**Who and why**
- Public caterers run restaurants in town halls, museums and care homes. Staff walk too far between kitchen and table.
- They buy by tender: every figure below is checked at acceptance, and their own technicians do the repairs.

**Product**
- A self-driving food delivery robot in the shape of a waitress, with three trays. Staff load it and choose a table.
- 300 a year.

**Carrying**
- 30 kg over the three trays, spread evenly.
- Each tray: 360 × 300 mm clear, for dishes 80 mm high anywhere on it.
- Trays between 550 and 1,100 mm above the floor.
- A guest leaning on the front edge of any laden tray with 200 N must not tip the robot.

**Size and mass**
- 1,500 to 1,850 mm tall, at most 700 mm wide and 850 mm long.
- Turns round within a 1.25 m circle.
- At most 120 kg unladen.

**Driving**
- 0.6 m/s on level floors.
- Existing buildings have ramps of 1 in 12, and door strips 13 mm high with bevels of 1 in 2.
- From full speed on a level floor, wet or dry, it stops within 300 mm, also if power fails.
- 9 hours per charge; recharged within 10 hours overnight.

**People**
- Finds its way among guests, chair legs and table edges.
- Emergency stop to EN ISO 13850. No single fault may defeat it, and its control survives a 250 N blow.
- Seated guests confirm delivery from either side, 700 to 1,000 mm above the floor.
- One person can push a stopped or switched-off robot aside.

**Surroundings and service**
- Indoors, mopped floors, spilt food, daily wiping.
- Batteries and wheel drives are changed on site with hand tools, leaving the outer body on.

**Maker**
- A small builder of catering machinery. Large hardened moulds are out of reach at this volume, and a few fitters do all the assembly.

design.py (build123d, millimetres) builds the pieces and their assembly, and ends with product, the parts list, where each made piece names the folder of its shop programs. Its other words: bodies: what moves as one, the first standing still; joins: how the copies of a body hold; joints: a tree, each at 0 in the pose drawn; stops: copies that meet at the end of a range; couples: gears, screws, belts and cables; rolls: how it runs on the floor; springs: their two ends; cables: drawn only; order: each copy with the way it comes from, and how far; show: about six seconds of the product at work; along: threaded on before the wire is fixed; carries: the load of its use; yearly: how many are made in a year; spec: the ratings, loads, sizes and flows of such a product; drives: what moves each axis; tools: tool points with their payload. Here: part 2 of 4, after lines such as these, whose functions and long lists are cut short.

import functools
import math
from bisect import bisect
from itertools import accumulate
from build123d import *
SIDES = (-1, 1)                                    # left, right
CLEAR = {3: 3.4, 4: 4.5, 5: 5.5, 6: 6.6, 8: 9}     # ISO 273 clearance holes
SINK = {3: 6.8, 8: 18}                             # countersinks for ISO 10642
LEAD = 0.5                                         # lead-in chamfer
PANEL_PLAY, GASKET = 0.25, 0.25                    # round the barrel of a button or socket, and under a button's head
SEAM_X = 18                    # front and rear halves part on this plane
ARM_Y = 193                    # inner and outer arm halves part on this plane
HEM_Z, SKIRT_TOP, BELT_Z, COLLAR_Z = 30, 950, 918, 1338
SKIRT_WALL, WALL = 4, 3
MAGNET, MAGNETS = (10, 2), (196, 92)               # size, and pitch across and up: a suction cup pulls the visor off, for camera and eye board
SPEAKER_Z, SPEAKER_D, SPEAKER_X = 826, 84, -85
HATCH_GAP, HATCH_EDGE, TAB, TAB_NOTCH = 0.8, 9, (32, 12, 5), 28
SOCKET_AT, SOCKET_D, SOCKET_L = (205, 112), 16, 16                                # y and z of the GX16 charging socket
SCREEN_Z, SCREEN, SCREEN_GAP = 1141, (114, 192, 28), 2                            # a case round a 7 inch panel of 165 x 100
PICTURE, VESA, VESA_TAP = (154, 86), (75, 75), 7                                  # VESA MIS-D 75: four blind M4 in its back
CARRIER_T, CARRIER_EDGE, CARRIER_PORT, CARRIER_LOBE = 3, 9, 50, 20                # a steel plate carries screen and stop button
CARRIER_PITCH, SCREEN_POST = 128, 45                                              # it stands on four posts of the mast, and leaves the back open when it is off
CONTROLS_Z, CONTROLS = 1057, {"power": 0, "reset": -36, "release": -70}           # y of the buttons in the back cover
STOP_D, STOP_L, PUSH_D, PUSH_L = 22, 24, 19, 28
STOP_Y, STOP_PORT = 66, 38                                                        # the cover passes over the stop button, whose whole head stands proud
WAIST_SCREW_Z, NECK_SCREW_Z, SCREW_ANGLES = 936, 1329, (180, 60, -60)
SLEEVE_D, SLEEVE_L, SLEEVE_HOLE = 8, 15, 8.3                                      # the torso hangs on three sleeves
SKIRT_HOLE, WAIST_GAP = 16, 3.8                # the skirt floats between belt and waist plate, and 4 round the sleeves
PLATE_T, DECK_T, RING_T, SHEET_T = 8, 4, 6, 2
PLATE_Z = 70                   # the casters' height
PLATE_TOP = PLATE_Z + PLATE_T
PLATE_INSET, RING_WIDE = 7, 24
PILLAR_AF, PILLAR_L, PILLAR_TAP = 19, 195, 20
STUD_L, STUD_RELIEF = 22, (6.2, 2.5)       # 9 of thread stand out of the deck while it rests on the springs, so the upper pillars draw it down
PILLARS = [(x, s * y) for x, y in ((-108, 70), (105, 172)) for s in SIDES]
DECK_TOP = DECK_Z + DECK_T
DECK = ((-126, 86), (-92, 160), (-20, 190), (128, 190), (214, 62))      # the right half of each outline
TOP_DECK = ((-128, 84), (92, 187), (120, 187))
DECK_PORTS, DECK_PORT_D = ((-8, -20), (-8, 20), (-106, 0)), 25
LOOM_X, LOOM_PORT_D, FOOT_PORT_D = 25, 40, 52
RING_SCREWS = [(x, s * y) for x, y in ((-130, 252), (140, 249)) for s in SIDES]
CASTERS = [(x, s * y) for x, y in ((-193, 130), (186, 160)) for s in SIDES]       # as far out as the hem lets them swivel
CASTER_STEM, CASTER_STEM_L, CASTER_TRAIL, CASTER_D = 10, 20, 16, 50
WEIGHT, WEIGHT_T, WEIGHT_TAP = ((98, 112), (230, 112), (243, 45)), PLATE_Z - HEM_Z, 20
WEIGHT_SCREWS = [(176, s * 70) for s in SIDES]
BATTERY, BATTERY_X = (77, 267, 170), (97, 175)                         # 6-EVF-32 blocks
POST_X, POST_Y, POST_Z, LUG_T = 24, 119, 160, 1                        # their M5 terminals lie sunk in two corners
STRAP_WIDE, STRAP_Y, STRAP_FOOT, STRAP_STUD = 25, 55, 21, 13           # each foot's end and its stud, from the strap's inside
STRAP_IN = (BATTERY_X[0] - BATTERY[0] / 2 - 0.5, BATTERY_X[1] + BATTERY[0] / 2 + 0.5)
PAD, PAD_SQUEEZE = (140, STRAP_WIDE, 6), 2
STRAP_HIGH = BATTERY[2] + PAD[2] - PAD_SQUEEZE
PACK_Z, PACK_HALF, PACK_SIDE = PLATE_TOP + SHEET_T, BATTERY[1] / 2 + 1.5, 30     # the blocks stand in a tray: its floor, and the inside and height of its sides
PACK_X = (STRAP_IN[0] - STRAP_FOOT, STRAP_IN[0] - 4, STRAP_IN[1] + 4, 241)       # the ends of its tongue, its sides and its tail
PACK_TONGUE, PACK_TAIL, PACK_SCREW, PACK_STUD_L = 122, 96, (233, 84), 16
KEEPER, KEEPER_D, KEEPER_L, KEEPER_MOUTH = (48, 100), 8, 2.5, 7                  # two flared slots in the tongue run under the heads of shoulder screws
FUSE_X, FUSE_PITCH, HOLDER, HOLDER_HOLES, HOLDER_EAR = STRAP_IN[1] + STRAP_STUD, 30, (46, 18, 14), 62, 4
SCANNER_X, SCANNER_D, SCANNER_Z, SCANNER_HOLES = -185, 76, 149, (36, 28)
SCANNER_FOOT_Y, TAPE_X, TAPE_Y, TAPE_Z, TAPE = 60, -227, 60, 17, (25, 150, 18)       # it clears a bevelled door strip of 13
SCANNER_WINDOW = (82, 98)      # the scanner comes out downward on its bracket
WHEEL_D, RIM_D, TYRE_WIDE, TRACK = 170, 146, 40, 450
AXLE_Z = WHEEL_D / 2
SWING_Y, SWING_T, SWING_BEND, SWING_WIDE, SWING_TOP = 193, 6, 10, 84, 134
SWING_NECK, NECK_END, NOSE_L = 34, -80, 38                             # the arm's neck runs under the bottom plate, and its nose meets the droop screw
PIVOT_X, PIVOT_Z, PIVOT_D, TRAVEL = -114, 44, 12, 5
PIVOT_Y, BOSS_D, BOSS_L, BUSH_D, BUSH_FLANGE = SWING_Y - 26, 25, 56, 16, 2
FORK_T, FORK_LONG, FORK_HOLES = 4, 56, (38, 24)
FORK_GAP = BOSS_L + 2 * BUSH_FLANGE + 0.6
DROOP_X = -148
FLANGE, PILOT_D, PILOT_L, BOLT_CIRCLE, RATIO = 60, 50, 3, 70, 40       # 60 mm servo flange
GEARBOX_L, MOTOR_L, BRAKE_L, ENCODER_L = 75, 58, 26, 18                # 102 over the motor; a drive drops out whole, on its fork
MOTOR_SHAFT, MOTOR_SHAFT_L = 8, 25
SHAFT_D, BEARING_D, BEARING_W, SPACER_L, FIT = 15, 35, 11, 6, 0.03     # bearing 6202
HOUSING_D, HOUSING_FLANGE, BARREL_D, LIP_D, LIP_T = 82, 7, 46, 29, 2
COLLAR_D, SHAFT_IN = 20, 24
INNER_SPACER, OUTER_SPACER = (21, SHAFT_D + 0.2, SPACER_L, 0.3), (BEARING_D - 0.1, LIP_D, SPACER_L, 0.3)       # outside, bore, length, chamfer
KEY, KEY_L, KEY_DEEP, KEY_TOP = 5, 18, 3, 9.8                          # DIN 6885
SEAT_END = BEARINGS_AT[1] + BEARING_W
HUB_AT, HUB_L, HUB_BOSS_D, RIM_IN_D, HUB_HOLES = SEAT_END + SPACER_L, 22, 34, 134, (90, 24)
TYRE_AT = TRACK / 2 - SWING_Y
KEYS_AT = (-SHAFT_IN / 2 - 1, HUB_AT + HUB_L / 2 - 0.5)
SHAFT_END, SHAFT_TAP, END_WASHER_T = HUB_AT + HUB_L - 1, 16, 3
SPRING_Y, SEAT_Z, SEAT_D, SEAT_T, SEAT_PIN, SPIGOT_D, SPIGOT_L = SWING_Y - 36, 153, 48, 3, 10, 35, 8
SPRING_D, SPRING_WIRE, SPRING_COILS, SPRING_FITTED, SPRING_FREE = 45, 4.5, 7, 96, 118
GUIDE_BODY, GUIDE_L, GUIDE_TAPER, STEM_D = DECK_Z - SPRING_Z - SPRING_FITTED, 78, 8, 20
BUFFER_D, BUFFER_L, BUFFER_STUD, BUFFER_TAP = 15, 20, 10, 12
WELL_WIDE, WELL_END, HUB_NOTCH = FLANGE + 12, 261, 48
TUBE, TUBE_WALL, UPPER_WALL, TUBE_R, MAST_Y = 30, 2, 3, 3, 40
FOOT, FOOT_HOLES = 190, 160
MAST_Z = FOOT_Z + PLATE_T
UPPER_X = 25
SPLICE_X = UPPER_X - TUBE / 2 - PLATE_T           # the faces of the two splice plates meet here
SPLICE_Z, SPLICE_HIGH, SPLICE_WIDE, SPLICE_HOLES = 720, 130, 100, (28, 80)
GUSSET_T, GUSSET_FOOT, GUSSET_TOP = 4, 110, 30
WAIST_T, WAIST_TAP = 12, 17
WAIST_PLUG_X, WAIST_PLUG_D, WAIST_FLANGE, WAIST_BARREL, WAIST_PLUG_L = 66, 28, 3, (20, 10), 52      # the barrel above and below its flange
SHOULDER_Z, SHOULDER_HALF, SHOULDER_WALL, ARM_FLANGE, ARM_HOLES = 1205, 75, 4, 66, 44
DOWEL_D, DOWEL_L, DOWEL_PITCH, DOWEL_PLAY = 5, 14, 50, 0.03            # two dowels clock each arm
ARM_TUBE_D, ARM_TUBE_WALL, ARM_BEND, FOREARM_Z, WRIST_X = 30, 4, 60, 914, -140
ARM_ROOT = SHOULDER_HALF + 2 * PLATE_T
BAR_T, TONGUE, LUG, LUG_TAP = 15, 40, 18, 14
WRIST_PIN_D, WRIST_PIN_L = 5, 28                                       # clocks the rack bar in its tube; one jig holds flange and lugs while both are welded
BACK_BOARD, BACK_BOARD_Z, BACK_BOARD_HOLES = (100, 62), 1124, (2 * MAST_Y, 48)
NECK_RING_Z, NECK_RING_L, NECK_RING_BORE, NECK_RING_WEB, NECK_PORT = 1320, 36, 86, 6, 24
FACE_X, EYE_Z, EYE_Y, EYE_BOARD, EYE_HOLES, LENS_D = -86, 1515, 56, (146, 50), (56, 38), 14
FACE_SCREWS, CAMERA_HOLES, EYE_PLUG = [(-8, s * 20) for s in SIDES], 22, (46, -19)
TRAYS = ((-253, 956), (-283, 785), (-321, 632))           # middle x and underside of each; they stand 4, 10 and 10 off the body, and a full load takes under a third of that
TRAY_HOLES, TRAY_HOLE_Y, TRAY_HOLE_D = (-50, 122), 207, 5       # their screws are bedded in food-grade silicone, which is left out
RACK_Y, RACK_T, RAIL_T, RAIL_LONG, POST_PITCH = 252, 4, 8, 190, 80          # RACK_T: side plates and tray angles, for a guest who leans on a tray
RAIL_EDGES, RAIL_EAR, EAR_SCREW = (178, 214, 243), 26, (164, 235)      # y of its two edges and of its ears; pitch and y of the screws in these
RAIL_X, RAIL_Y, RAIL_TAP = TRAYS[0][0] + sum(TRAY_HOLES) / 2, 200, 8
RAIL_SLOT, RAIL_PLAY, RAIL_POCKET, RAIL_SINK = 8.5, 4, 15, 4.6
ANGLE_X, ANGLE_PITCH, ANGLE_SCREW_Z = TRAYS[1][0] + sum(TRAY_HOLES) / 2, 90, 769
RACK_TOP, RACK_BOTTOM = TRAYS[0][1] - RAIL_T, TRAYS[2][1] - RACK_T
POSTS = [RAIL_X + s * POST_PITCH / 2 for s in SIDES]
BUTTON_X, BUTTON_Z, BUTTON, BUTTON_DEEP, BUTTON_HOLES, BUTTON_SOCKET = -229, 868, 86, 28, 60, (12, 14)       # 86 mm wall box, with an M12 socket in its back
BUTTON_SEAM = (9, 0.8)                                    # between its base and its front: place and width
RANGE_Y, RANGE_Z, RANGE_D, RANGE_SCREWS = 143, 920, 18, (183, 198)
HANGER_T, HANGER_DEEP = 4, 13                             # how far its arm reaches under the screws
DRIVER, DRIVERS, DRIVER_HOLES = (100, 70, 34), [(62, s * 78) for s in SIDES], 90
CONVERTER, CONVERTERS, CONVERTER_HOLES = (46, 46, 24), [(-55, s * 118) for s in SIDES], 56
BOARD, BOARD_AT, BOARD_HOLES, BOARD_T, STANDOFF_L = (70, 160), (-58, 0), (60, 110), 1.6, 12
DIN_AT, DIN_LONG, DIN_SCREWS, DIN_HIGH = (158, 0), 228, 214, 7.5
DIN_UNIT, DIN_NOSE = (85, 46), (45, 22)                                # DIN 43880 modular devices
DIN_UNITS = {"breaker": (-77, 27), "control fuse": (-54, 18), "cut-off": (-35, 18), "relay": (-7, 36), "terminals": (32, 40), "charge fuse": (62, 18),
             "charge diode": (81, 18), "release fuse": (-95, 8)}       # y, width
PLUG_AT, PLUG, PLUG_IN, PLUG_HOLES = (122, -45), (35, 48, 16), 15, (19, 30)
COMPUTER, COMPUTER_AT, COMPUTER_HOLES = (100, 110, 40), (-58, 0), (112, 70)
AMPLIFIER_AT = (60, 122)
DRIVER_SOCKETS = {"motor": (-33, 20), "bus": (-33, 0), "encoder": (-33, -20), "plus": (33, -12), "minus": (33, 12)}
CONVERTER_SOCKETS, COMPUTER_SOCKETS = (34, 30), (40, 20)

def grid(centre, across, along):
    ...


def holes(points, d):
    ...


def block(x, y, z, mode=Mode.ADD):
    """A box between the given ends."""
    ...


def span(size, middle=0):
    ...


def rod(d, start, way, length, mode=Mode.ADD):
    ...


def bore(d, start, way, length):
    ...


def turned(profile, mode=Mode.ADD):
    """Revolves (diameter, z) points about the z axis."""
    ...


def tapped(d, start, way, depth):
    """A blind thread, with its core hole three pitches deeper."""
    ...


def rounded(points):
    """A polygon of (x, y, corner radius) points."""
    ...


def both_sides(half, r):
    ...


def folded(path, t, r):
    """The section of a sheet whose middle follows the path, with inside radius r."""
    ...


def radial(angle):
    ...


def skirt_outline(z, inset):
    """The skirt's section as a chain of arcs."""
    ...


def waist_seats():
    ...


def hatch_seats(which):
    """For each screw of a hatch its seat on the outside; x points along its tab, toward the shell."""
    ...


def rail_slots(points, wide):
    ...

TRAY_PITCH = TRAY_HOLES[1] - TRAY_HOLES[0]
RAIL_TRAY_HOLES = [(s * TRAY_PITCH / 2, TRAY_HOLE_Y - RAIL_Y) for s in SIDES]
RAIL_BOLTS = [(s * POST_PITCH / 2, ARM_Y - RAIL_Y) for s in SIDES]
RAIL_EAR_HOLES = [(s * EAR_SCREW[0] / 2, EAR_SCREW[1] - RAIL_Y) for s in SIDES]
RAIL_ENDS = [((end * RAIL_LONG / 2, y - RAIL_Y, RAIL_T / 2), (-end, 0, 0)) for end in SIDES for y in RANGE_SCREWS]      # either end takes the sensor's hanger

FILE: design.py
def rail_blank():
    inner, outer, ear = (y - RAIL_Y for y in RAIL_EDGES)
    half = [(RAIL_LONG / 2, inner, 2), (RAIL_LONG / 2, ear, 4), (RAIL_LONG / 2 - RAIL_EAR, ear, 4), (RAIL_LONG / 2 - RAIL_EAR, outer, 8)]
    with BuildPart() as rail:
        with BuildSketch():
            add(rounded(half + [(-x, y, r) for x, y, r in half[::-1]]))
            add(rail_slots(RAIL_BOLTS, RAIL_SLOT), mode=Mode.SUBTRACT)
        extrude(amount=RAIL_T)
    return rail.part


def make_tray_rail():
    """Bolted to the arm, it carries the top tray, and on its ears the side plate, close to the bend; +y is outward."""
    with BuildPart() as rail:
        add(rail_blank())
        with Locations(*RAIL_TRAY_HOLES):
            Hole(2)
        with Locations(*RAIL_EAR_HOLES):
            Hole(2.5)
        extrude(Pos(0, 0, RAIL_T) * rail_slots(RAIL_BOLTS, RAIL_POCKET), -RAIL_SINK, mode=Mode.SUBTRACT)
        for mouth, way in RAIL_ENDS:
            tapped(3, mouth, way, RAIL_TAP)
    return rail.part


def make_tray_angle():
    """Under the middle tray: y = 0 lies against the side plate, z = 0 under the tray."""
    mid, inner, screw = RACK_T / 2, TRAY_HOLE_Y - RACK_Y + RACK_T, ANGLE_SCREW_Z - TRAYS[1][1]
    with BuildPart() as angle:
        with BuildSketch(Plane.YZ):
            add(folded([(inner - 14, -mid), (-mid, -mid), (-mid, screw - 9)], RACK_T, RACK_T))
        extrude(amount=TRAY_PITCH, both=True)
        with BuildSketch():
            half = [(62, 1, 0), (62, -10, 0), (TRAY_PITCH / 2 + 10, inner + 10, 4), (TRAY_PITCH / 2 + 10, inner - 13, 4)]
            add(rounded([(-x, y, r) for x, y, r in half] + half[::-1]))
            holes([(s * TRAY_PITCH / 2, inner) for s in SIDES], CLEAR[4])
        extrude(amount=-40, mode=Mode.INTERSECT)
        for s in SIDES:
            bore(CLEAR[4], (s * ANGLE_PITCH / 2, 0, screw), (0, -1, 0), RACK_T)
    return angle.part


HANGER_HOLES = [(y - RANGE_Y, RACK_TOP + RAIL_T / 2 - RANGE_Z) for y in RANGE_SCREWS]


def make_sensor_hanger():
    """x runs outward, y upward from the sensor's middle."""
    (last, screw), half = HANGER_HOLES[1], RANGE_D / 2 + 6
    end, low, top = last + 6, screw - HANGER_DEEP, screw + 3.8
    with BuildPart() as hanger:
        with BuildSketch():
            add(rounded([(-half, -half, 3), (half, -half, 3), (half, low, 6), (end, low, 3), (end, top, 1), (-half, top, 3)]))
            holes([(0, 0)], RANGE_D + 0.5)
            holes(HANGER_HOLES, CLEAR[3])
        extrude(amount=HANGER_T / 2, both=True)
    return hanger.part


# ================================================================ Mast and arm supports
def square_tube(length, wall=TUBE_WALL):
    with BuildPart() as tube:
        with BuildSketch():
            RectangleRounded(TUBE, TUBE, TUBE_R)
            add(both_sides([(x, TUBE / 2 - wall) for x in span(TUBE - 2 * wall)], max(TUBE_R - wall, 0)), mode=Mode.SUBTRACT)
        extrude(amount=length)
    return tube.part


LOWER_L, UPPER_L = SPLICE_Z + SPLICE_HIGH - MAST_Z, SHOULDER_Z - TUBE / 2 - SPLICE_Z


def make_lower_upright():
    return square_tube(LOWER_L)


CARRIER_HOLES = grid((0, 0), 2 * MAST_Y, CARRIER_PITCH)
UPRIGHT_TAPS = [*[(3, z - SPLICE_Z) for z in span(BACK_BOARD_HOLES[1], BACK_BOARD_Z)], (5, SCREEN_Z - CARRIER_PITCH / 2 - SPLICE_Z)]
SHOULDER_TAPS = span(2 * MAST_Y, SHOULDER_HALF)


def make_upper_upright():
    with BuildPart() as upright:
        add(square_tube(UPPER_L, UPPER_WALL))
        for d, z in UPRIGHT_TAPS:
            bore(d, (TUBE / 2, 0, z), (-1, 0, 0), UPPER_WALL)
    return upright.part


def make_shoulder_bar():
    with BuildPart() as bar:
        add(square_tube(2 * SHOULDER_HALF, SHOULDER_WALL))
        for z in SHOULDER_TAPS:
            bore(5, (-TUBE / 2, 0, z), (1, 0, 0), SHOULDER_WALL)
    return bar.part


def make_screen_carrier():
    """Leads a blow on the stop button into the mast. The origin is the screen's middle; x is the robot's y."""
    side, top, stop = MAST_Y + CARRIER_EDGE, CARRIER_PITCH / 2 + CARRIER_EDGE, CONTROLS_Z - SCREEN_Z
    (inner, outer), low, r = span(2 * CARRIER_LOBE, STOP_Y), stop - CARRIER_LOBE, CARRIER_LOBE - 1
    with BuildPart() as carrier:
        with BuildSketch():
            add(rounded([(-side, top, 6), (-side, -top, 6), (side / 2, -top, 10), (inner, low, r), (outer, low, r), (outer, -top, r), (side, 0, r), (side, top, 6)]))
            RectangleRounded(CARRIER_PORT, CARRIER_PORT, 8, mode=Mode.SUBTRACT)
            holes(CARRIER_HOLES, CLEAR[5])
            holes(grid((0, 0), *VESA), CLEAR[4])
            holes([(STOP_Y, stop)], STOP_D + PANEL_PLAY)
        extrude(amount=CARRIER_T)
    return carrier.part


def bolted_plate(size, pattern, d, port=None, dowel=None):
    with BuildPart() as plate:
        with BuildSketch():
            RectangleRounded(*size, 6)
            holes(grid((0, 0), *pattern), d)
            if port:
                holes([port[0]], port[1])
            if dowel:
                holes(pair((0, 0), across=DOWEL_PITCH), dowel)
        extrude(amount=PLATE_T)
    return plate.part


def make_mast_foot():
    return bolted_plate((FOOT, FOOT), (FOOT_HOLES, FOOT_HOLES), CLEAR[8], ((LOOM_X - SEAM_X, 0), FOOT_PORT_D))


def make_lower_splice_plate():
    return bolted_plate((SPLICE_WIDE, SPLICE_HIGH), SPLICE_HOLES, 8)


def make_upper_splice_plate():
    return bolted_plate((SPLICE_WIDE, SPLICE_HIGH), SPLICE_HOLES, CLEAR[8])


def make_shoulder_flange():
    return bolted_plate((ARM_FLANGE, ARM_FLANGE), (ARM_HOLES, ARM_HOLES), 8, ((0, 0), 10), DOWEL_D)


def make_arm_flange():
    return bolted_plate((ARM_FLANGE, ARM_FLANGE), (ARM_HOLES, ARM_HOLES), CLEAR[8], ((0, 0), 10), DOWEL_D + DOWEL_PLAY)


def make_gusset():
    """The upper mast stands on its top while the splice is bolted."""
    high = SPLICE_Z - MAST_Z
    with BuildPart() as gusset:
        with BuildSketch():
            add(rounded([(0, 0, 0), (GUSSET_FOOT, 0, 0), (GUSSET_FOOT, 12, 4), (GUSSET_TOP, high, 2), (0, high, 0)]))
        extrude(amount=GUSSET_T / 2, both=True)
    return gusset.part


def waist_blank():
    """z = 0 is its middle."""
    with BuildPart() as plate:
        with BuildSketch():
            add(skirt_outline(SKIRT_TOP - 1, SKIRT_WALL + WAIST_GAP))
            with Locations(*[(UPPER_X, s * MAST_Y) for s in SIDES]):
                RectangleRounded(TUBE + 0.4, TUBE + 0.4, TUBE_R, mode=Mode.SUBTRACT)
            holes([(WAIST_PLUG_X, 0)], WAIST_PLUG_D + 0.5)
        extrude(amount=WAIST_T / 2, both=True)
    return plate.part


def waist_taps():
    return [(seat.origin - Vector(0, 0, WAIST_SCREW_Z) - seat.z_dir * (SLEEVE_L - 1), -seat.z_dir) for seat in waist_seats()]


def make_waist_plate():
    with BuildPart() as plate:
        add(waist_blank())
        for mouth, way in waist_taps():
            tapped(6, mouth, way, WAIST_TAP)
    return plate.part


def wrist_hole(side):
    return WRIST_X + TONGUE / 2 - UPPER_X, side * (ARM_Y - ARM_ROOT + ARM_TUBE_D / 2), FOREARM_Z - SHOULDER_Z


def arm_tube(side):
    """From the shoulder flange outward, down the upper arm and forward to the wrist."""
    out, down = side * (ARM_Y - ARM_ROOT), FOREARM_Z - SHOULDER_Z
    with BuildPart() as tube:
        with BuildLine() as path:
            FilletPolyline((0, 0, 0), (0, out, 0), (0, out, down), (WRIST_X - UPPER_X, out, down), radius=ARM_BEND)
        with BuildSketch(Plane.XZ):
            Circle(ARM_TUBE_D / 2)
            Circle(ARM_TUBE_D / 2 - ARM_TUBE_WALL, mode=Mode.SUBTRACT)
        sweep(path=path.wire())
        bore(WRIST_PIN_D, wrist_hole(side), (0, -side, 0), ARM_TUBE_D)
    return tube.part


def make_left_arm_tube():
    return arm_tube(-1)


def make_right_arm_tube():
    return arm_tube(1)


LUG_TOP, LUGS = RACK_TOP - RACK_T - FOREARM_Z, [x - WRIST_X for x in POSTS]


def rack_bar_blank():
    """Its tongue is pushed into the arm tube and welded; x = 0 is the tube's end, y is up."""
    tongue, body, (front, rear) = BAR_T / 2, ARM_TUBE_D / 2, LUGS
    with BuildPart() as bar:
        with BuildSketch():
            add(rounded([(0, -body, 0), (0, -tongue, 0), (TONGUE, -tongue, 3), (TONGUE, tongue, 3), (0, tongue, 0), (0, body, 0), (rear + LUG / 2, body, 2),
                         (rear + LUG / 2, LUG_TOP, 0), (rear - LUG / 2, LUG_TOP, 0), (rear - LUG / 2, body, 2), (front + LUG / 2, body, 2),
                         (front + LUG / 2, LUG_TOP, 0), (front - LUG / 2, LUG_TOP, 0), (front - LUG / 2, -4, 6), (rear, -body, 0)]))
        extrude(amount=BAR_T / 2, both=True)
    return bar.part


def make_rack_bar():
    with BuildPart() as bar:
        add(rack_bar_blank())
        for x in LUGS:
            tapped(8, (x, LUG_TOP, 0), (0, -1, 0), LUG_TAP)
        bore(WRIST_PIN_D, (TONGUE / 2, 0, BAR_T / 2), (0, 0, -1), BAR_T)
    return bar.part


def make_back_board():
    with BuildPart() as board:
        with BuildSketch():
            RectangleRounded(*BACK_BOARD, 3)
            holes(grid((0, 0), *BACK_BOARD_HOLES), 3.2)
        extrude(amount=BOARD_T)
    return board.part


# ================================================================ Chassis
def fork_holes(side):
    return grid((PIVOT_X, side * PIVOT_Y), *FORK_HOLES)


def pair(centre, across=0, along=0):
    return [(centre[0] + s * across / 2, centre[1] + s * along / 2) for s in SIDES]


PLUG_SCREWS = pair((PLUG_AT[0] - PLUG_HOLES[1], PLUG_AT[1]), along=PLUG_HOLES[0])
PACK_SCREWS, KEEPERS = (pair((x, 0), along=2 * y) for x, y in (PACK_SCREW, KEEPER))
STRAP_HOLES = (STRAP_IN[0] - STRAP_STUD, STRAP_IN[1] + STRAP_STUD)
STRAP_STUDS, HOLDER_STUDS = [(x, s * STRAP_Y) for x in STRAP_HOLES for s in SIDES], pair((FUSE_X, 0), along=HOLDER_HOLES)
DROOP_SCREWS = [(DROOP_X, s * (SWING_Y - SWING_T)) for s in SIDES]
SCANNER_FEET, TAPE_SCREWS = pair((SCANNER_X, 0), along=2 * SCANNER_FOOT_Y), pair((TAPE_X, 0), along=2 * TAPE_Y)
DRIVER_SCREWS = [p for c in DRIVERS for p in pair(c, across=DRIVER_HOLES)]
CONVERTER_SCREWS = [p for c in CONVERTERS for p in pair(c, across=CONVERTER_HOLES)]
DIN_RAIL_SCREWS, BOARD_SCREWS = pair(DIN_AT, along=DIN_SCREWS), grid(BOARD_AT, *BOARD_HOLES)
COMPUTER_SCREWS, AMPLIFIER_SCREWS = grid(COMPUTER_AT, *COMPUTER_HOLES), pair(AMPLIFIER_AT, across=CONVERTER_HOLES)
FOOT_SCREWS = grid((SEAM_X, 0), FOOT_HOLES, FOOT_HOLES)
EARTH_SCREW = (128, 212)


def make_bottom_plate():
    tyre_in, tyre_out = (TRACK - TYRE_WIDE) / 2 - 5, (TRACK + TYRE_WIDE) / 2 + 4
    with BuildPart() as plate:
        with BuildSketch():
            add(skirt_outline(PLATE_TOP, PLATE_INSET))
            with BuildSketch(mode=Mode.SUBTRACT) as well:      # both drives swing in this well
                Rectangle(WELL_WIDE, 2 * tyre_out)
                Rectangle(HUB_NOTCH, 2 * WELL_END)
                for side in SIDES:
                    with Locations((0, side * (tyre_in + tyre_out) / 2)):
                        Rectangle(WHEEL_D + 14, tyre_out - tyre_in)
                    with Locations((NECK_END, side * SWING_Y)):
                        Rectangle(SWING_WIDE / 2 + 8 - NECK_END, 24, align=(Align.MIN, Align.CENTER))
                fillet(well.vertices(), 4)
            holes(PILLARS, CLEAR[8])
            holes(RING_SCREWS, CLEAR[6])
            holes([(round(seat.origin.X), round(seat.origin.Y)) for seat in hatch_seats("battery")[:2]], TAB_NOTCH)
            with Locations((SCANNER_X, 0)):
                RectangleRounded(*SCANNER_WINDOW, 4, mode=Mode.SUBTRACT)
            holes(CASTERS, CASTER_STEM + 0.5)
            holes(DROOP_SCREWS + KEEPERS + fork_holes(-1) + fork_holes(1), 6)
            holes([*PACK_SCREWS, *SCANNER_FEET, *TAPE_SCREWS, EARTH_SCREW], 5)
        extrude(amount=PLATE_T)
        with Locations(*[(x, y, PLATE_T) for x, y in WEIGHT_SCREWS]):
            CounterSinkHole(CLEAR[8] / 2, SINK[8] / 2, counter_sink_angle=90)
    return plate.part


def make_tail_weight():
    """Hangs under the bottom plate, between the rear casters."""
    with BuildPart() as weight:
        with BuildSketch():
            add(both_sides(WEIGHT, 12))
        extrude(amount=WEIGHT_T)
        for x, y in WEIGHT_SCREWS:
            tapped(8, (x, y, WEIGHT_T), (0, 0, -1), WEIGHT_TAP)
    return weight.part


def make_middle_deck():
    with BuildPart() as deck:
        with BuildSketch():
            add(both_sides(DECK, 15))
            holes(PILLARS + [(0, s * SPRING_Y) for s in SIDES], CLEAR[8])
            holes(DECK_PORTS, DECK_PORT_D)
            holes(DRIVER_SCREWS + CONVERTER_SCREWS + DIN_RAIL_SCREWS, 4)
            holes(BOARD_SCREWS, 3)
        extrude(amount=DECK_T)
    return deck.part


def make_top_deck():
    with BuildPart() as deck:
        with BuildSketch():
            add(both_sides(TOP_DECK, 14))
            holes(PILLARS, CLEAR[8])
            holes([(LOOM_X, 0)], LOOM_PORT_D)
            holes(FOOT_SCREWS, 8)
            holes(COMPUTER_SCREWS + AMPLIFIER_SCREWS, 4)
            holes(PLUG_SCREWS, 3)
        extrude(amount=PLATE_T)
    return deck.part


def make_pillar():
    """Hexagon bar, for a socket; M8 thread below, M8 stud above."""
    (neck, relief), tip = STUD_RELIEF, PILLAR_L + STUD_L
    with BuildPart() as pillar:
        with BuildSketch():
            RegularPolygon(PILLAR_AF / 2, 6, major_radius=False)
        extrude(amount=PILLAR_L)
        turned([(0, PILLAR_L), (neck, PILLAR_L), (neck, PILLAR_L + relief), (8, PILLAR_L + relief), (8, tip - 1), (6, tip), (0, tip)])
        tapped(8, (0, 0, 0), (0, 0, 1), PILLAR_TAP)
    return pillar.part


def make_battery_tray():
    """Both blocks are strapped to it on the bench, and it slides in through the hatch; x is the robot's."""
    (tip, front, rear, tail), mid, (x, y), slot = PACK_X, SHEET_T / 2, KEEPER, KEEPER_D + 1
    wall, beyond = PACK_HALF + mid, PACK_HALF + 2 * SHEET_T
    with BuildPart() as tray:
        with BuildSketch(Plane.YZ):
            add(folded([(-wall, PACK_SIDE), (-wall, mid), (wall, mid), (wall, PACK_SIDE)], SHEET_T, SHEET_T))
        extrude(amount=tail)
        with BuildSketch():
            half = [(tip, PACK_TONGUE, 6), (front, PACK_TONGUE, 2), (front, beyond, 0), (rear, beyond, 0), (rear, PACK_TAIL, 2), (tail, PACK_TAIL, 6)]
            add(rounded([(a, -b, r) for a, b, r in half] + half[::-1]))
            with Locations(*pair((tip, 0), along=2 * y)):
                SlotCenterToCenter(2 * (x - tip), slot, mode=Mode.SUBTRACT)
                RegularPolygon(slot / 2 + KEEPER_MOUTH, 4, mode=Mode.SUBTRACT)
            holes(STRAP_STUDS + HOLDER_STUDS, 5)
            holes(PACK_SCREWS, CLEAR[6])
        extrude(amount=PACK_SIDE, mode=Mode.INTERSECT)
        fillet(tray.edges().filter_by(Axis.Y).group_by(Axis.Z)[-1], 8)
    return tray.part


def make_battery_strap():
    """A nut on each foot draws its pad down on both batteries; x is the robot's."""
    mid = SHEET_T / 2
    front, rear, top = STRAP_IN[0] - mid, STRAP_IN[1] + mid, STRAP_HIGH + mid
    with BuildPart() as strap:
        with BuildSketch(Plane.XZ):
            add(folded([(STRAP_IN[0] - STRAP_FOOT, mid), (front, mid), (front, top), (rear, top), (rear, mid), (STRAP_IN[1] + STRAP_FOOT, mid)], SHEET_T, SHEET_T))
        extrude(amount=STRAP_WIDE / 2, both=True)
        for x in STRAP_HOLES:
            bore(CLEAR[6], (x, 0, 0), (0, 0, 1), SHEET_T)
    return strap.part


def make_scanner_bracket():
    """A hat that rises through the bottom plate, with its feet under it."""
    mid, half, end, high = SHEET_T / 2, SCANNER_FOOT_Y - 16, SCANNER_FOOT_Y + 10, SCANNER_Z - PLATE_Z + SHEET_T
    with BuildPart() as bracket:
        with BuildSketch(Plane.YZ):
            add(folded([(-end, mid), (-half, mid), (-half, high - mid), (half, high - mid), (half, mid), (end, mid)], SHEET_T, SHEET_T))
        extrude(amount=25, both=True)
        with BuildSketch():
            with Locations(*pair((0, 0), along=2 * SCANNER_FOOT_Y)):
                SlotCenterToCenter(4, CLEAR[5])
            with Locations(*grid((0, 0), *SCANNER_HOLES)):
                Circle(CLEAR[3] / 2)
            Circle(10)
        extrude(amount=high, mode=Mode.SUBTRACT)
    return bracket.part


# ================================================================ Drives
FLANGE_HOLES = [(BOLT_CIRCLE / 2 * x, BOLT_CIRCLE / 2 * y) for x, y, _ in map(radial, range(45, 360, 90))]


def make_right_swing_arm():
    """The origin is the axle, on its outer face."""
    mid, half, seat = SWING_T / 2, SWING_WIDE / 2, SEAT_Z - AXLE_Z
    pivot, shelf = (PIVOT_X, PIVOT_Z - AXLE_Z), SPRING_Y - SWING_Y
    with BuildPart() as arm:
        with BuildSketch(Plane.YZ):
            add(folded([(-mid, -AXLE_Z), (-mid, seat - mid), (shelf - SEAT_D / 2 - 2, seat - mid)], SWING_T, SWING_BEND))
        extrude(amount=160, both=True)
        with BuildSketch(Plane.XZ):
            nose, top, (low, high) = PIVOT_X - NOSE_L, SWING_TOP - AXLE_Z, span(SWING_NECK, pivot[1])
            add(rounded([(NECK_END + 16, low, 30), (half, -half + 4, 12), (half, 32, 6), (28, top - 3, 3), (28, seat + 1, 0), (-28, seat + 1, 0), (-28, top - 3, 3),
                         (-half, 32, 6), (NECK_END, high, 10), (nose, high, 3), (nose, high - 14, 5), (PIVOT_X - 12, low, 15)]))
            holes([(0, 0)], PILOT_D + 0.5)
            holes(FLANGE_HOLES, CLEAR[5])
            holes([pivot], BOSS_D + 0.2)
        extrude(amount=80, both=True, mode=Mode.INTERSECT)
        bore(SEAT_PIN + 0.2, (0, shelf, seat), (0, 0, -1), SWING_T)
    return arm.part


def make_left_swing_arm():
    with BuildPart() as arm:
        add(make_right_swing_arm().mirror(Plane.XZ))
    return arm.part


def sleeve(outer, inner, length, edge=LEAD):
    with BuildPart() as ring:
        with BuildSketch():
            Circle(outer / 2)
            Circle(inner / 2, mode=Mode.SUBTRACT)
        extrude(amount=length)
        if edge:
            chamfer(ring.edges().filter_by(GeomType.CIRCLE), edge)
    return ring.part


def make_pivot_boss():
    return sleeve(BOSS_D, BUSH_D, BOSS_L)


def make_pivot_fork():
    """Hangs under the bottom plate: z points down."""
    half, mid, pin = (FORK_GAP + FORK_T) / 2, FORK_T / 2, PLATE_Z - PIVOT_Z
    with BuildPart() as fork:
        with BuildSketch(Plane.YZ):
            add(folded([(-half, pin + 20), (-half, mid), (half, mid), (half, pin + 20)], FORK_T, FORK_T))
        extrude(amount=FORK_LONG / 2, both=True)
        with BuildSketch(Plane.XZ):
            add(rounded([(-FORK_LONG / 2, -1, 0), (FORK_LONG / 2, -1, 0), (FORK_LONG / 2, pin + SWING_NECK / 2, 12), (-FORK_LONG / 2, pin + SWING_NECK / 2, 12)]))
            holes([(0, pin)], PIVOT_D)
        extrude(amount=FORK_GAP, both=True, mode=Mode.INTERSECT)
        for x, y in grid((0, 0), *FORK_HOLES):
            bore(CLEAR[6], (x, y, 0), (0, 0, 1), FORK_T)
    return fork.part


def make_bearing_housing():
    end, c = SEAT_END + LIP_T, 2 * LEAD
    with BuildPart() as housing:
        turned([(PILOT_D + c, 0), (HOUSING_D - c, 0), (HOUSING_D, LEAD), (HOUSING_D, HOUSING_FLANGE), (BARREL_D, HOUSING_FLANGE), (BARREL_D, end - LEAD),
                (BARREL_D - c, end), (LIP_D, end), (LIP_D, SEAT_END), (BEARING_D, SEAT_END), (BEARING_D, PILOT_L + LEAD), (BEARING_D + c, PILOT_L),
                (PILOT_D, PILOT_L), (PILOT_D, LEAD)])
        for x, y in FLANGE_HOLES:
            bore(CLEAR[5], (x, y, 0), (0, 0, 1), HOUSING_FLANGE)
    return housing.part


def make_wheel_shaft():
    slip, c = SHAFT_D - FIT, 2 * LEAD
    with BuildPart() as shaft:
        turned([(0, -SHAFT_IN), (slip - c, -SHAFT_IN), (slip, LEAD - SHAFT_IN), (slip, 0), (COLLAR_D, 0), (COLLAR_D, PILOT_L), (SHAFT_D, PILOT_L),
                (SHAFT_D, SEAT_END), (slip, SEAT_END + LEAD), (slip, SHAFT_END - LEAD), (slip - c, SHAFT_END), (0, SHAFT_END)])
        with BuildSketch(Plane.YZ.offset(SHAFT_D / 2 - KEY_DEEP)):
            with Locations(*[(0, z) for z in KEYS_AT]):
                SlotOverall(KEY_L, KEY, rotation=90)
        extrude(amount=KEY_DEEP + 1, mode=Mode.SUBTRACT)
        tapped(6, (0, 0, SHAFT_END), (0, 0, -1), SHAFT_TAP)
    return shaft.part


def make_inner_spacer():
    return sleeve(*INNER_SPACER)


def make_outer_spacer():
    return sleeve(*OUTER_SPACER)


RIM_AT = tuple(z - HUB_AT for z in span(TYRE_WIDE, TYRE_AT))      # the rim's ends, from the hub's inner face


def make_wheel_hub():
    (inner, outer), c = RIM_AT, 2 * LEAD
    with BuildPart() as hub:
        turned([(SHAFT_D + c, 0), (RIM_IN_D, 0), (RIM_IN_D, inner), (RIM_D - 2, inner), (RIM_D, inner + 1), (RIM_D, outer - 1), (RIM_D - 2, outer),
                (HUB_BOSS_D, outer), (HUB_BOSS_D, HUB_L - LEAD), (HUB_BOSS_D - c, HUB_L), (SHAFT_D, HUB_L), (SHAFT_D, LEAD)])
        block((0, KEY_TOP), span(KEY), (0, HUB_L), Mode.SUBTRACT)
        with BuildSketch():
            with PolarLocations(HUB_HOLES[0] / 2, 6):
                Circle(HUB_HOLES[1] / 2)
        extrude(amount=outer, mode=Mode.SUBTRACT)
    return hub.part


def make_tyre():
    with BuildPart() as tyre:
        with BuildSketch(Plane.XZ):
            add(rounded([(RIM_D / 2, -TYRE_WIDE / 2, 0), (WHEEL_D / 2, -TYRE_WIDE / 2, 6), (WHEEL_D / 2, TYRE_WIDE / 2, 6), (RIM_D / 2, TYRE_WIDE / 2, 0)]))
        revolve(axis=Axis.Z)
    return tyre.part


def make_spring():
    return sleeve(SPRING_D, SPRING_D - 2 * SPRING_WIRE, SPRING_FITTED, 0)


def make_spring_seat():
    top, c = SEAT_T + SPIGOT_L, 2 * LEAD
    with BuildPart() as seat:
        turned([(0, -SWING_T), (SEAT_PIN - c, -SWING_T), (SEAT_PIN, LEAD - SWING_T), (SEAT_PIN, 0), (SEAT_D, 0), (SEAT_D, SEAT_T), (SPIGOT_D, SEAT_T),
                (SPIGOT_D, top - LEAD), (SPIGOT_D - c, top), (0, top)])
    return seat.part


def make_spring_guide():
    """Hangs from the middle deck: z points down."""
    spigot, c = GUIDE_BODY + SPIGOT_L, 2 * LEAD
    with BuildPart() as guide:
        turned([(0, 0), (SEAT_D - c, 0), (SEAT_D, LEAD), (SEAT_D, GUIDE_BODY), (SPIGOT_D, GUIDE_BODY), (SPIGOT_D, spigot), (STEM_D, spigot + GUIDE_TAPER),
                (STEM_D, GUIDE_L - LEAD), (STEM_D - c, GUIDE_L), (0, GUIDE_L)])
        tapped(8, (0, 0, 0), (0, 0, 1), PILLAR_TAP)
        tapped(4, (0, 0, GUIDE_L), (0, 0, -1), BUFFER_TAP)
    return guide.part


def make_main_board():
    with BuildPart() as board:
        with BuildSketch():
            RectangleRounded(*BOARD, 3)
            holes(grid((0, 0), *BOARD_HOLES), 3.2)
        extrude(amount=BOARD_T)
    return board.part

# ================================================================ Standard parts
def hex_socket(af, top, depth):
    with BuildSketch(Plane.XY.offset(top)) as socket:
        RegularPolygon(af / 2, 6, major_radius=False)
    extrude(socket.sketch, -depth, mode=Mode.SUBTRACT)


def shank(d, length):
    return [(0, -length), (0.8 * d, -length), (d, 0.1 * d - length)]


def make_cap_screw(d, length):          # ISO 4762
    head, key = {3: (5.5, 2.5), 4: (7, 3), 5: (8.5, 4), 6: (10, 5), 8: (13, 6)}[d]
    with BuildPart() as screw:
        turned([*shank(d, length), (d, 0), (head, 0), (head, 0.9 * d), (0.9 * head, d), (0, d)])
        hex_socket(key, d, 0.55 * d)
    return screw.part


def make_button_screw(d, length):       # ISO 7380
    head, key = {3: (5.7, 2), 4: (7.6, 2.5), 5: (9.5, 3), 6: (10.5, 4), 8: (14, 5)}[d]
    with BuildPart() as screw:
        turned([*shank(d, length), (d, 0), (head, 0), (head, 0.08 * d), (0.9 * head, 0.24 * d), (0.7 * head, 0.44 * d), (0.48 * head, 0.55 * d), (0, 0.55 * d)])
        hex_socket(key, 0.55 * d, 0.35 * d)
    return screw.part


def make_flush_screw(d, length):        # ISO 10642
    with BuildPart() as screw:
        turned([*shank(d, length), (d, -0.62 * d), (2.24 * d, 0), (0, 0)])
        hex_socket({3: 2, 8: 5}[d], 0, 0.44 * d)
    return screw.part


def make_dowel():                       # ISO 2338
    with BuildPart() as dowel:
        Cylinder(DOWEL_D / 2, DOWEL_L, align=(Align.CENTER, Align.CENTER, Align.MIN))
        chamfer(dowel.edges().filter_by(GeomType.CIRCLE), 0.4)
    return dowel.part


def make_grommet(hole, inside, wall):   # pushed in with its tapered lip first
    with BuildPart() as grommet:
        turned([(inside, -1.5), (hole, -1.5), (hole + 2, 0), (hole, 0), (hole, wall), (hole + 4, wall), (hole + 4, wall + 1.5), (inside, wall + 1.5)])
    return grommet.part


def make_magnet():
    with BuildPart() as magnet:
        Cylinder(MAGNET[0] / 2, MAGNET[1], align=(Align.CENTER, Align.CENTER, Align.MIN))
        chamfer(magnet.edges().filter_by(GeomType.CIRCLE), 0.15)
    return magnet.part


def make_nut(d, af, high):
    with BuildPart() as nut:
        with BuildSketch():
            RegularPolygon(af / 2, 6, major_radius=False)
            Circle(d / 2, mode=Mode.SUBTRACT)
        extrude(amount=high)
    return nut.part


def make_lock_nut(d):                   # ISO 10511
    af, hexagon, high = {4: (7, 3.2, 5), 5: (8, 4.7, 6.2)}[d]
    with BuildPart() as nut:
        add(make_nut(d, af, hexagon))
        turned([(d, hexagon), (af - 0.4, hexagon), (af - 1.4, high), (d, high)])
    return nut.part


def make_pack_stud():                   # self-clinching, with its head flush
    with BuildPart() as stud:
        turned([(0, 0), (5, 0), (5, PACK_STUD_L - 0.6), (3.8, PACK_STUD_L), (0, PACK_STUD_L)])
    return stud.part


def make_pack_keeper():                 # DIN 923 M6
    top = KEEPER_L + 3.1
    with BuildPart() as screw:
        turned([*shank(6, 9), (6, 0), (KEEPER_D, 0), (KEEPER_D, KEEPER_L), (12, KEEPER_L), (13, KEEPER_L + LEAD), (13, top - LEAD), (12, top), (0, top)])
        block(span(13), span(1.6), (top - 1.6, top), Mode.SUBTRACT)
    return screw.part


def make_standoff(d, af, length):       # hexagon, stud below and thread above
    with BuildPart() as standoff:
        with BuildSketch():
            RegularPolygon(af / 2, 6, major_radius=False)
        extrude(amount=length)
        rod(d, (0, 0, 0), (0, 0, -1), 2 * d)
        bore(d, (0, 0, length), (0, 0, -1), 2 * d + 1)
    return standoff.part


def make_key():
    with BuildPart() as key:
        with BuildSketch(Plane.YZ):
            SlotOverall(KEY_L, KEY, rotation=90)
        extrude(amount=KEY)
    return key.part


def make_bush():
    with BuildPart() as bush:
        turned([(PIVOT_D, -12), (BUSH_D - 1, -12), (BUSH_D, -11.5), (BUSH_D, 0), (22, 0), (22, BUSH_FLANGE), (PIVOT_D, BUSH_FLANGE)])
    return bush.part


PIN_GRIP = FORK_GAP + 2 * FORK_T + 0.6


def make_pivot_pin():
    d, groove = PIVOT_D - 0.05, -PIN_GRIP - 1.15
    with BuildPart() as pin:
        turned([(0, -75), (d - 2, -75), (d, -74), (d, groove), (9, groove), (9, -PIN_GRIP), (d, -PIN_GRIP), (d, 0), (17, 0), (17, 2), (15, 3), (0, 3)])
    return pin.part


def make_pin_clip():                    # DIN 6799 9
    with BuildPart() as clip:
        with BuildSketch():
            Circle(9.25)
            Circle(4.5, mode=Mode.SUBTRACT)
            Rectangle(12, 7.6, align=(Align.MIN, Align.CENTER), mode=Mode.SUBTRACT)
        extrude(amount=1.1)
    return clip.part


def make_buffer():
    with BuildPart() as buffer:
        turned([*shank(4, BUFFER_STUD), (4, 0), (BUFFER_D, 0), (BUFFER_D, BUFFER_L), (0, BUFFER_L)])
    return buffer.part


# ================================================================ Bought units
def servo_flange(z0, z1, d):
    with BuildSketch(Plane.XY.offset(z0)) as flange:
        RectangleRounded(FLANGE, FLANGE, 4)
        holes(FLANGE_HOLES, d)
    extrude(flange.sketch, z1 - z0)


GEAR_FLANGE, GEAR_PILOT, CLAMP = 12, SWING_T + PILOT_L - 0.3, (8.5, 4, 9 - GEARBOX_L)


def make_gearbox_case():
    with BuildPart() as case:
        servo_flange(-GEAR_FLANGE, 0, 5)
        servo_flange(-GEARBOX_L, GEAR_FLANGE - GEARBOX_L, 5)
        rod(FLANGE - 1, (0, 0, 0), (0, 0, -1), GEARBOX_L)
        rod(PILOT_D - FIT, (0, 0, 0), (0, 0, 1), GEAR_PILOT)
        turned([(0, GEAR_PILOT), (LIP_D, GEAR_PILOT), (LIP_D, 4), (26.1, 4), (26.1, -14), (44, -14), (44, -47), (30, -47), (30, 3 - GEARBOX_L),
                (PILOT_D, 3 - GEARBOX_L), (PILOT_D, -GEARBOX_L), (0, -GEARBOX_L)], Mode.SUBTRACT)
        bore(8, CLAMP, (0, 1, 0), FLANGE)          # the key reaches the clamp screw here
    return case.part


def make_planet_carrier():
    with BuildPart() as carrier:
        turned([(SHAFT_D, 3), (26, 3), (26, -14.1), (43, -14.1), (43, -24), (0, -24), (0, -20), (SHAFT_D, -20)])
        with BuildSketch(Plane.XY.offset(-24)):
            with PolarLocations(13.5, 3):
                Circle(8)
        extrude(amount=-22.9)
        block((0, KEY_TOP), span(KEY), (-20, 3), Mode.SUBTRACT)
    return carrier.part


def make_sun_pinion():
    with BuildPart() as sun:
        mouth, floor = 3.5 - GEARBOX_L, MOTOR_SHAFT_L + 1 - GEARBOX_L
        turned([(0, -24.5), (10, -24.5), (10, -47.1), (28, -47.1), (28, mouth), (MOTOR_SHAFT, mouth), (MOTOR_SHAFT, floor), (0, floor)])
        block((0, 15), span(1.2), (mouth, floor), Mode.SUBTRACT)     # slit collar
        bore(7.5, CLAMP, (0, 1, 0), 12)
        bore(CLEAR[4], CLAMP, (0, -1, 0), CLAMP[1])
        bore(4, CLAMP, (0, -1, 0), 20)
    return sun.part


MOTOR_FLANGE, MOTOR_PLUG, ENCODER_PLUG = 7, (-30, 38), (-MOTOR_L - BRAKE_L - 7, 31)      # along the axis, and above it


def make_motor_stator():
    with BuildPart() as stator:
        servo_flange(-MOTOR_FLANGE, 0, CLEAR[5])
        rod(FLANGE - 2, (0, 0, 0), (0, 0, -1), MOTOR_L)
        rod(PILOT_D - FIT, (0, 0, 0), (0, 0, 1), 2.5)
        block(span(16), (26, MOTOR_PLUG[1]), span(18, MOTOR_PLUG[0]))
        bore(MOTOR_SHAFT + 0.1, (0, 0, 3), (0, 0, -1), MOTOR_L + 3)
        bore(32, (0, 0, -8), (0, 0, -1), MOTOR_L - 16)
    return stator.part


def make_motor_rotor():
    with BuildPart() as rotor:
        rod(MOTOR_SHAFT, (0, 0, MOTOR_SHAFT_L), (0, 0, -1), MOTOR_SHAFT_L + MOTOR_L + BRAKE_L + 10)
        rod(31, (0, 0, -8.1), (0, 0, -1), MOTOR_L - 16.2)
    return rotor.part


def make_brake_coil():
    with BuildPart() as coil:
        turned([(44, 0), (56, 0), (56, -BRAKE_L), (MOTOR_SHAFT + 1, -BRAKE_L), (MOTOR_SHAFT + 1, -5), (44, -5)])
    return coil.part


def make_encoder_housing():
    with BuildPart() as housing:
        turned([(40, 0), (48, 0), (48, 2 - ENCODER_L), (44, -ENCODER_L), (0, -ENCODER_L), (0, 2 - ENCODER_L), (40, 2 - ENCODER_L)])
        block(span(14), (22, ENCODER_PLUG[1]), (-12, -2))
    return housing.part


def make_caster_plate():
    """The upper race, with its threaded stem."""
    d, top = CASTER_STEM, CASTER_STEM_L
    with BuildPart() as plate:
        turned([(0, top), (d - 2, top), (d, top - 1), (d, 0), (40, 0), (40, -7), (10, -7), (10, -12.1), (16, -12.1), (16, -14), (0, -14)])
    return plate.part


CASTER_AXLE = (CASTER_TRAIL, 0, CASTER_D / 2 - PLATE_Z)


def make_caster_fork():
    x, _, z = CASTER_AXLE
    with BuildPart() as fork:
        with BuildSketch(Plane.XZ):
            add(rounded([(-14, -10, 0), (x - 5, z - 8, 5), (x + 9, z - 8, 5), (x + 9, -24, 5), (14, -10, 0)]))
        extrude(amount=13.5, both=True)
        block(span(90), span(22.2), (-70, 0), Mode.SUBTRACT)
        turned([(10.1, -7.1), (42, -7.1), (42, -12), (10.1, -12)])
        rod(6, (x, -15, z), (0, 1, 0), 30)
    return fork.part


def make_caster_wheel():
    with BuildPart() as wheel:
        Cylinder(CASTER_D / 2, 20)
        fillet(wheel.edges().filter_by(GeomType.CIRCLE), 4)
        Cylinder(7, 22)
        Hole(3.05)
    return wheel.part


def make_battery():
    with BuildPart() as battery:
        Box(*BATTERY, align=(Align.CENTER, Align.CENTER, Align.MIN))
        fillet(battery.edges(), 3)
        for side in SIDES:
            block((POST_X - 10, BATTERY[0]), (side * (POST_Y - 14), side * BATTERY[1]), (POST_Z - 5, BATTERY[2]), Mode.SUBTRACT)
            rod(12, (POST_X, side * POST_Y, POST_Z), (0, 0, -1), 5)
            bore(5, (POST_X, side * POST_Y, POST_Z), (0, 0, -1), 9)
    return battery.part


def make_strap_pad():
    with BuildPart() as pad:
        Box(*PAD, align=(Align.CENTER, Align.CENTER, Align.MAX))
    return pad.part


def make_main_fuse():                   # ISO 8820-5 SF 30
    with BuildPart() as fuse:
        with BuildSketch():
            RectangleRounded(41, 12, 3)
            holes(pair((0, 0), across=FUSE_PITCH), 5.3)
        extrude(amount=LUG_T)
        block(span(16), span(12), (-3.5, 4.5))
    return fuse.part


COVER_CATCH = (9, 11)          # the cover's barbs lie in grooves between these heights


def make_fuse_holder():
    long, wide, high = HOLDER
    with BuildPart() as holder:
        with BuildSketch():
            RectangleRounded(HOLDER_HOLES + 14, wide, 5)
            holes(pair((0, 0), across=HOLDER_HOLES), CLEAR[5])
        extrude(amount=HOLDER_EAR)
        block(span(long), span(wide), (0, high))
        block(span(17), span(13), (high - 4, high), Mode.SUBTRACT)
        for side in SIDES:
            bore(5, (side * FUSE_PITCH / 2, 0, high), (0, 0, -1), 9)
            block(span(long), span(1.2, side * wide / 2), COVER_CATCH, Mode.SUBTRACT)
    return holder.part


def make_fuse_cover():
    """In the holder's frame; a lead leaves at each end."""
    (long, wide, high), (low, catch) = HOLDER, COVER_CATCH
    with BuildPart() as cover:
        block(span(long), span(wide + 2.4), (low, high + 12))
        block(span(long - 2.4), span(wide), (high, high + 10.8), Mode.SUBTRACT)
        block(span(long), span(wide), (catch, high), Mode.SUBTRACT)
        block(span(long), span(wide - 1), (low, catch), Mode.SUBTRACT)
        block(span(long), span(7), (high, high + 9), Mode.SUBTRACT)
    return cover.part


def make_battery_plug(upper):
    """One half of a pair; the two overlap from y = 0 on, each with half its height."""
    wide, long, high = PLUG
    with BuildPart() as housing:
        block(span(wide), (PLUG_IN, long), (0, high))
        block(span(wide), (0, PLUG_IN), (high / 2, high) if upper else (0, high / 2))
        for x, y in pair((0, PLUG_HOLES[1]), across=PLUG_HOLES[0]):
            bore(3.6, (x, y, 0), (0, 0, 1), high)
    return housing.part


def make_loom_clip():
    """Its foot is x = 0."""
    reach = LOOM_X - SPLICE_X - PLATE_T
    with BuildPart() as clip:
        with BuildSketch():
            Rectangle(2, 20, align=(Align.MIN, Align.CENTER))
            Rectangle(reach, 6, align=(Align.MIN, Align.CENTER))
            with Locations((reach, 0)):
                Circle(10.5)
                Circle(9, mode=Mode.SUBTRACT)
        extrude(amount=8, both=True)
    return clip.part


SCANNER_BASE = 22


def make_scanner_base():
    with BuildPart() as base:
        turned([(0, 0), (SCANNER_D, 0), (SCANNER_D, SCANNER_BASE), (20, SCANNER_BASE), (20, 28), (26, 28), (26, 31), (0, 31)])
        for x, y in grid((0, 0), *SCANNER_HOLES):
            bore(3, (x, y, 0), (0, 0, 1), 8)
    return base.part


def make_scanner_head():
    low = SCANNER_BASE + 0.1
    with BuildPart() as head:
        turned([(20.1, low), (SCANNER_D - 3, low), (SCANNER_D - 3, 43), (SCANNER_D - 11, 48), (0, 48), (0, 31.1), (26.2, 31.1), (26.2, 27.9), (20.1, 27.9)])
        for side in SIDES:          # laser and receiver
            bore(10, (-SCANNER_D / 2, side * 10, 36), (1, 0, 0), 8)
    return head.part


def make_tape_sensor():
    with BuildPart() as sensor:
        with BuildSketch():
            RectangleRounded(*TAPE[:2], 3)
            holes(pair((0, 0), along=2 * TAPE_Y), CLEAR[5])
        extrude(amount=TAPE[2])
        for side in SIDES:
            bore(10, (0, side * TAPE_Y, 0), (0, 0, 1), TAPE_SINK)
    return sensor.part


TAPE_SINK = 15


def boxed_unit(size, pattern, fins, sockets):
    """An electronic unit on a base plate with screw ears; on its lid stand cooling fins and keyed sockets."""
    _, wide, high = size
    ears, lid = -2 * pattern[0][0], high - 6
    with BuildPart() as unit:
        with BuildSketch():
            RectangleRounded(ears + 10, wide, 3)
            holes(pattern, CLEAR[4])
        extrude(amount=3)
        block(span(ears - 10), span(wide), (0, lid))
        with BuildSketch(Plane.XY.offset(lid)):
            with GridLocations(0, 6, 1, fins):
                Rectangle(2 * max(x for x, _ in sockets) - 16, 2)
            with Locations(*sockets):
                Trapezoid(10, 8, 75)
        extrude(amount=high - lid)
    return unit.part


def make_driver():
    return boxed_unit(DRIVER, pair((0, 0), across=DRIVER_HOLES), 11, DRIVER_SOCKETS.values())


def make_converter():
    return boxed_unit(CONVERTER, pair((0, 0), across=CONVERTER_HOLES), 7, grid((0, 0), *CONVERTER_SOCKETS))


def make_computer():
    return boxed_unit(COMPUTER, grid((0, 0), *COMPUTER_HOLES), 17, [(a * COMPUTER_SOCKETS[0], b * COMPUTER_SOCKETS[1]) for a in SIDES for b in range(-2, 3)])


def make_din_rail():                    # EN 60715, 35 x 7.5
    with BuildPart() as rail:
        with BuildSketch(Plane.XZ):
            add(folded([(-17.5, 7), (-13, 7), (-13, 0.5), (13, 0.5), (13, 7), (17.5, 7)], 1, 0.5))
        extrude(amount=DIN_LONG / 2, both=True)
        for x, y in pair((0, 0), along=DIN_SCREWS):
            bore(CLEAR[4], (x, y, 0), (0, 0, 1), 1)
    return rail.part


def make_din_unit(kind):
    """Stands on the rail's top, z = 0, and hooks under its lips."""
    (deep, high), wide, nose, top = DIN_UNIT, DIN_UNITS[kind][1], DIN_NOSE[0] / 2, DIN_UNIT[1] + DIN_NOSE[1]
    half = [(deep / 2, -4), (19, -4), (17, -1.6), (17, -1), (17.6, -1), (17.6, 0)]
    with BuildPart() as unit:
        with BuildSketch(Plane.XZ):
            Polygon(*half[::-1], (deep / 2, high), (nose, high), (nose, top), (-nose, top), (-nose, high), (-deep / 2, high), *[(-x, z) for x, z in half], align=None)
        extrude(amount=wide / 2, both=True)
        if kind == "breaker":
            block((-2, 6), span(wide - 8), (top, top + 8))
    return unit.part


def make_speaker():
    with BuildPart() as speaker:
        turned([(0, -2), (SPEAKER_D - 12, -2), (SPEAKER_D - 10, 0), (SPEAKER_D - 2, 0), (SPEAKER_D, -1), (SPEAKER_D, -33), (50, -38), (50, -46), (0, -46)])
        with BuildSketch(Plane.XY.offset(-2)):
            for ring in range(1, 5):
                with PolarLocations(7.5 * ring, 6 * ring):
                    Circle(2)
        extrude(amount=-2, mode=Mode.SUBTRACT)
    return speaker.part


def panel_unit(d, head, behind):
    """A threaded barrel behind z = 0, under a head of (diameter, z) points."""
    with BuildPart() as unit:
        turned([(0, -behind), (d, -behind), (d, 0), *head])
    return unit.part


def make_charging_socket():
    return panel_unit(SOCKET_D, [(20, 0), (20, 1.5), (13, 1.5), (13, -8), (0, -8)], SOCKET_L)


def make_socket_cap():
    with BuildPart() as cap:
        turned([(0, -5), (12, -5), (13, -4), (13, 1.5), (23, 1.5), (23, 3.5), (21, 4.5), (0, 4.5)])
    return cap.part


def make_push_button():
    return panel_unit(PUSH_D, [(22, 0), (22, 1), (20, 2), (15, 2), (15, 1.2), (0, 1.2)], PUSH_L)


def make_range_sensor():
    return panel_unit(RANGE_D, [(24, 0), (24, 20), (21, 27), (13, 32), (0, 33)], 30)


def make_stop_button():
    return panel_unit(STOP_D, [(29, 0), (29, 22), (20, 22), (20, 28), (34, 28), (34, 36), (26, 40), (0, 41)], STOP_L)


def make_screen():
    high, wide, deep = SCREEN
    with BuildPart() as screen:
        with BuildSketch():
            RectangleRounded(wide, high, 6)
        extrude(amount=deep)
        chamfer(screen.edges().group_by(Axis.Z)[-1], 1.5)
        block(*map(span, PICTURE), (deep - 1, deep), Mode.SUBTRACT)
        for x, y in grid((0, 0), *VESA):
            bore(4, (x, y, 0), (0, 0, 1), VESA_TAP)
    return screen.part


def make_waist_socket():
    """Its flange bears under the waist plate, and it opens downward: z points down."""
    above, below = WAIST_BARREL
    end = WAIST_FLANGE + below
    with BuildPart() as socket:
        add(panel_unit(WAIST_PLUG_D, [(36, 0), (36, WAIST_FLANGE), (WAIST_PLUG_D, WAIST_FLANGE), (WAIST_PLUG_D, end), (23, end), (23, 0), (0, 0)], above))
        block((10, 12), span(3), (0, end))          # key
    return socket.part


def make_waist_plug():
    """In the socket's frame."""
    ring, end = WAIST_FLANGE + 2, WAIST_FLANGE + WAIST_BARREL[1]
    with BuildPart() as plug:
        turned([(0, 2), (22.6, 2), (22.6, end), (WAIST_PLUG_D, end), (WAIST_PLUG_D, ring), (34, ring), (34, 22), (27, 24), (27, 42), (20, WAIST_PLUG_L), (0, WAIST_PLUG_L)])
        block((9.8, 12), span(3.4), (0, end), Mode.SUBTRACT)
    return plug.part


def make_button_box():
    with BuildPart() as box:
        with BuildSketch():
            RectangleRounded(BUTTON, BUTTON, 3)
        extrude(amount=BUTTON_DEEP)
        chamfer(box.edges().group_by(Axis.Z)[-1], 1)
        with BuildSketch(Plane.XY.offset(BUTTON_SEAM[0])):
            Rectangle(BUTTON, BUTTON)
            RectangleRounded(BUTTON - 1, BUTTON - 1, 2.5, mode=Mode.SUBTRACT)
        extrude(amount=BUTTON_SEAM[1], mode=Mode.SUBTRACT)
        block(span(BUTTON - 7), span(BUTTON - 7), (BUTTON_DEEP - 3, BUTTON_DEEP), Mode.SUBTRACT)
        for side in SIDES:
            bore(4, (side * BUTTON_HOLES / 2, 0, 0), (0, 0, 1), 8)
        d, long = BUTTON_SOCKET
        rod(d, (0, 0, 0), (0, 0, -1), long)
        bore(d - 3, (0, 0, -long), (0, 0, 1), 8)
        block((d / 2 - 2.5, d / 2 - 1), span(1.5), (-long, 0))         # key
    return box.part


def make_button_face():
    with BuildPart() as face:
        block(span(BUTTON - 7), span(BUTTON - 7), (0, 3))
    return face.part


def make_camera():
    with BuildPart() as camera:
        block(span(30), span(26), (0, 9))
        rod(LENS_D, (0, 0, 9), (0, 0, 1), 24)
        for side in SIDES:
            bore(3, (side * CAMERA_HOLES / 2, 0, 0), (0, 0, 1), 6)
    return camera.part


# ================================================================ Places
UP, DOWN, AHEAD, BACK = (0, 0, 1), (0, 0, -1), (-1, 0, 0), (1, 0, 0)


def facing(origin, way, x_dir=None):
    """A place whose z points that way; on a wall its y points up."""
    return Plane(origin, x_dir=x_dir or ((1, 0, 0) if way[2] else (-way[1], way[0], 0)), z_dir=way).location


def level(points, z, way=UP):
    return [facing((x, y, z), way) for x, y in points]


def axle(*stations):
    """Places on the axle, left then right, so far out from each swing arm."""
    return [facing((0, side * (SWING_Y + out), AXLE_Z), (0, side, 0)) for side in SIDES for out in stations]


def outward(points, y, sign=1):
    """Places at (x, z) points on both sides, y from the middle."""
    return [facing((x, side * y, z), (0, sign * side, 0)) for side in SIDES for x, z in points]


def tray_screws(tray):
    return [(TRAYS[tray][0] + x, side * TRAY_HOLE_Y) for side in SIDES for x in TRAY_HOLES]


MOTOR_AT = -SWING_T - GEARBOX_L
FACE_Z, HANGER_X = NECK_RING_Z + NECK_RING_L, RAIL_X - RAIL_LONG / 2 - HANGER_T
BOARD_Z, DIN_Z = DECK_TOP + STANDOFF_L, DECK_TOP + DIN_HIGH
EYE_POSTS = grid((0, EYE_Z), *EYE_HOLES)
ANGLE_SCREWS = pair((ANGLE_X, ANGLE_SCREW_Z), across=ANGLE_PITCH)
TERMINALS = [(x, side * POST_Y) for side in SIDES for x in (BATTERY_X[0] + POST_X, BATTERY_X[1] - POST_X)]
TERMINAL_Z, FUSE_Z, FUSE_POSTS = PACK_Z + POST_Z, PACK_Z + HOLDER[2], pair((FUSE_X, 0), along=FUSE_PITCH)
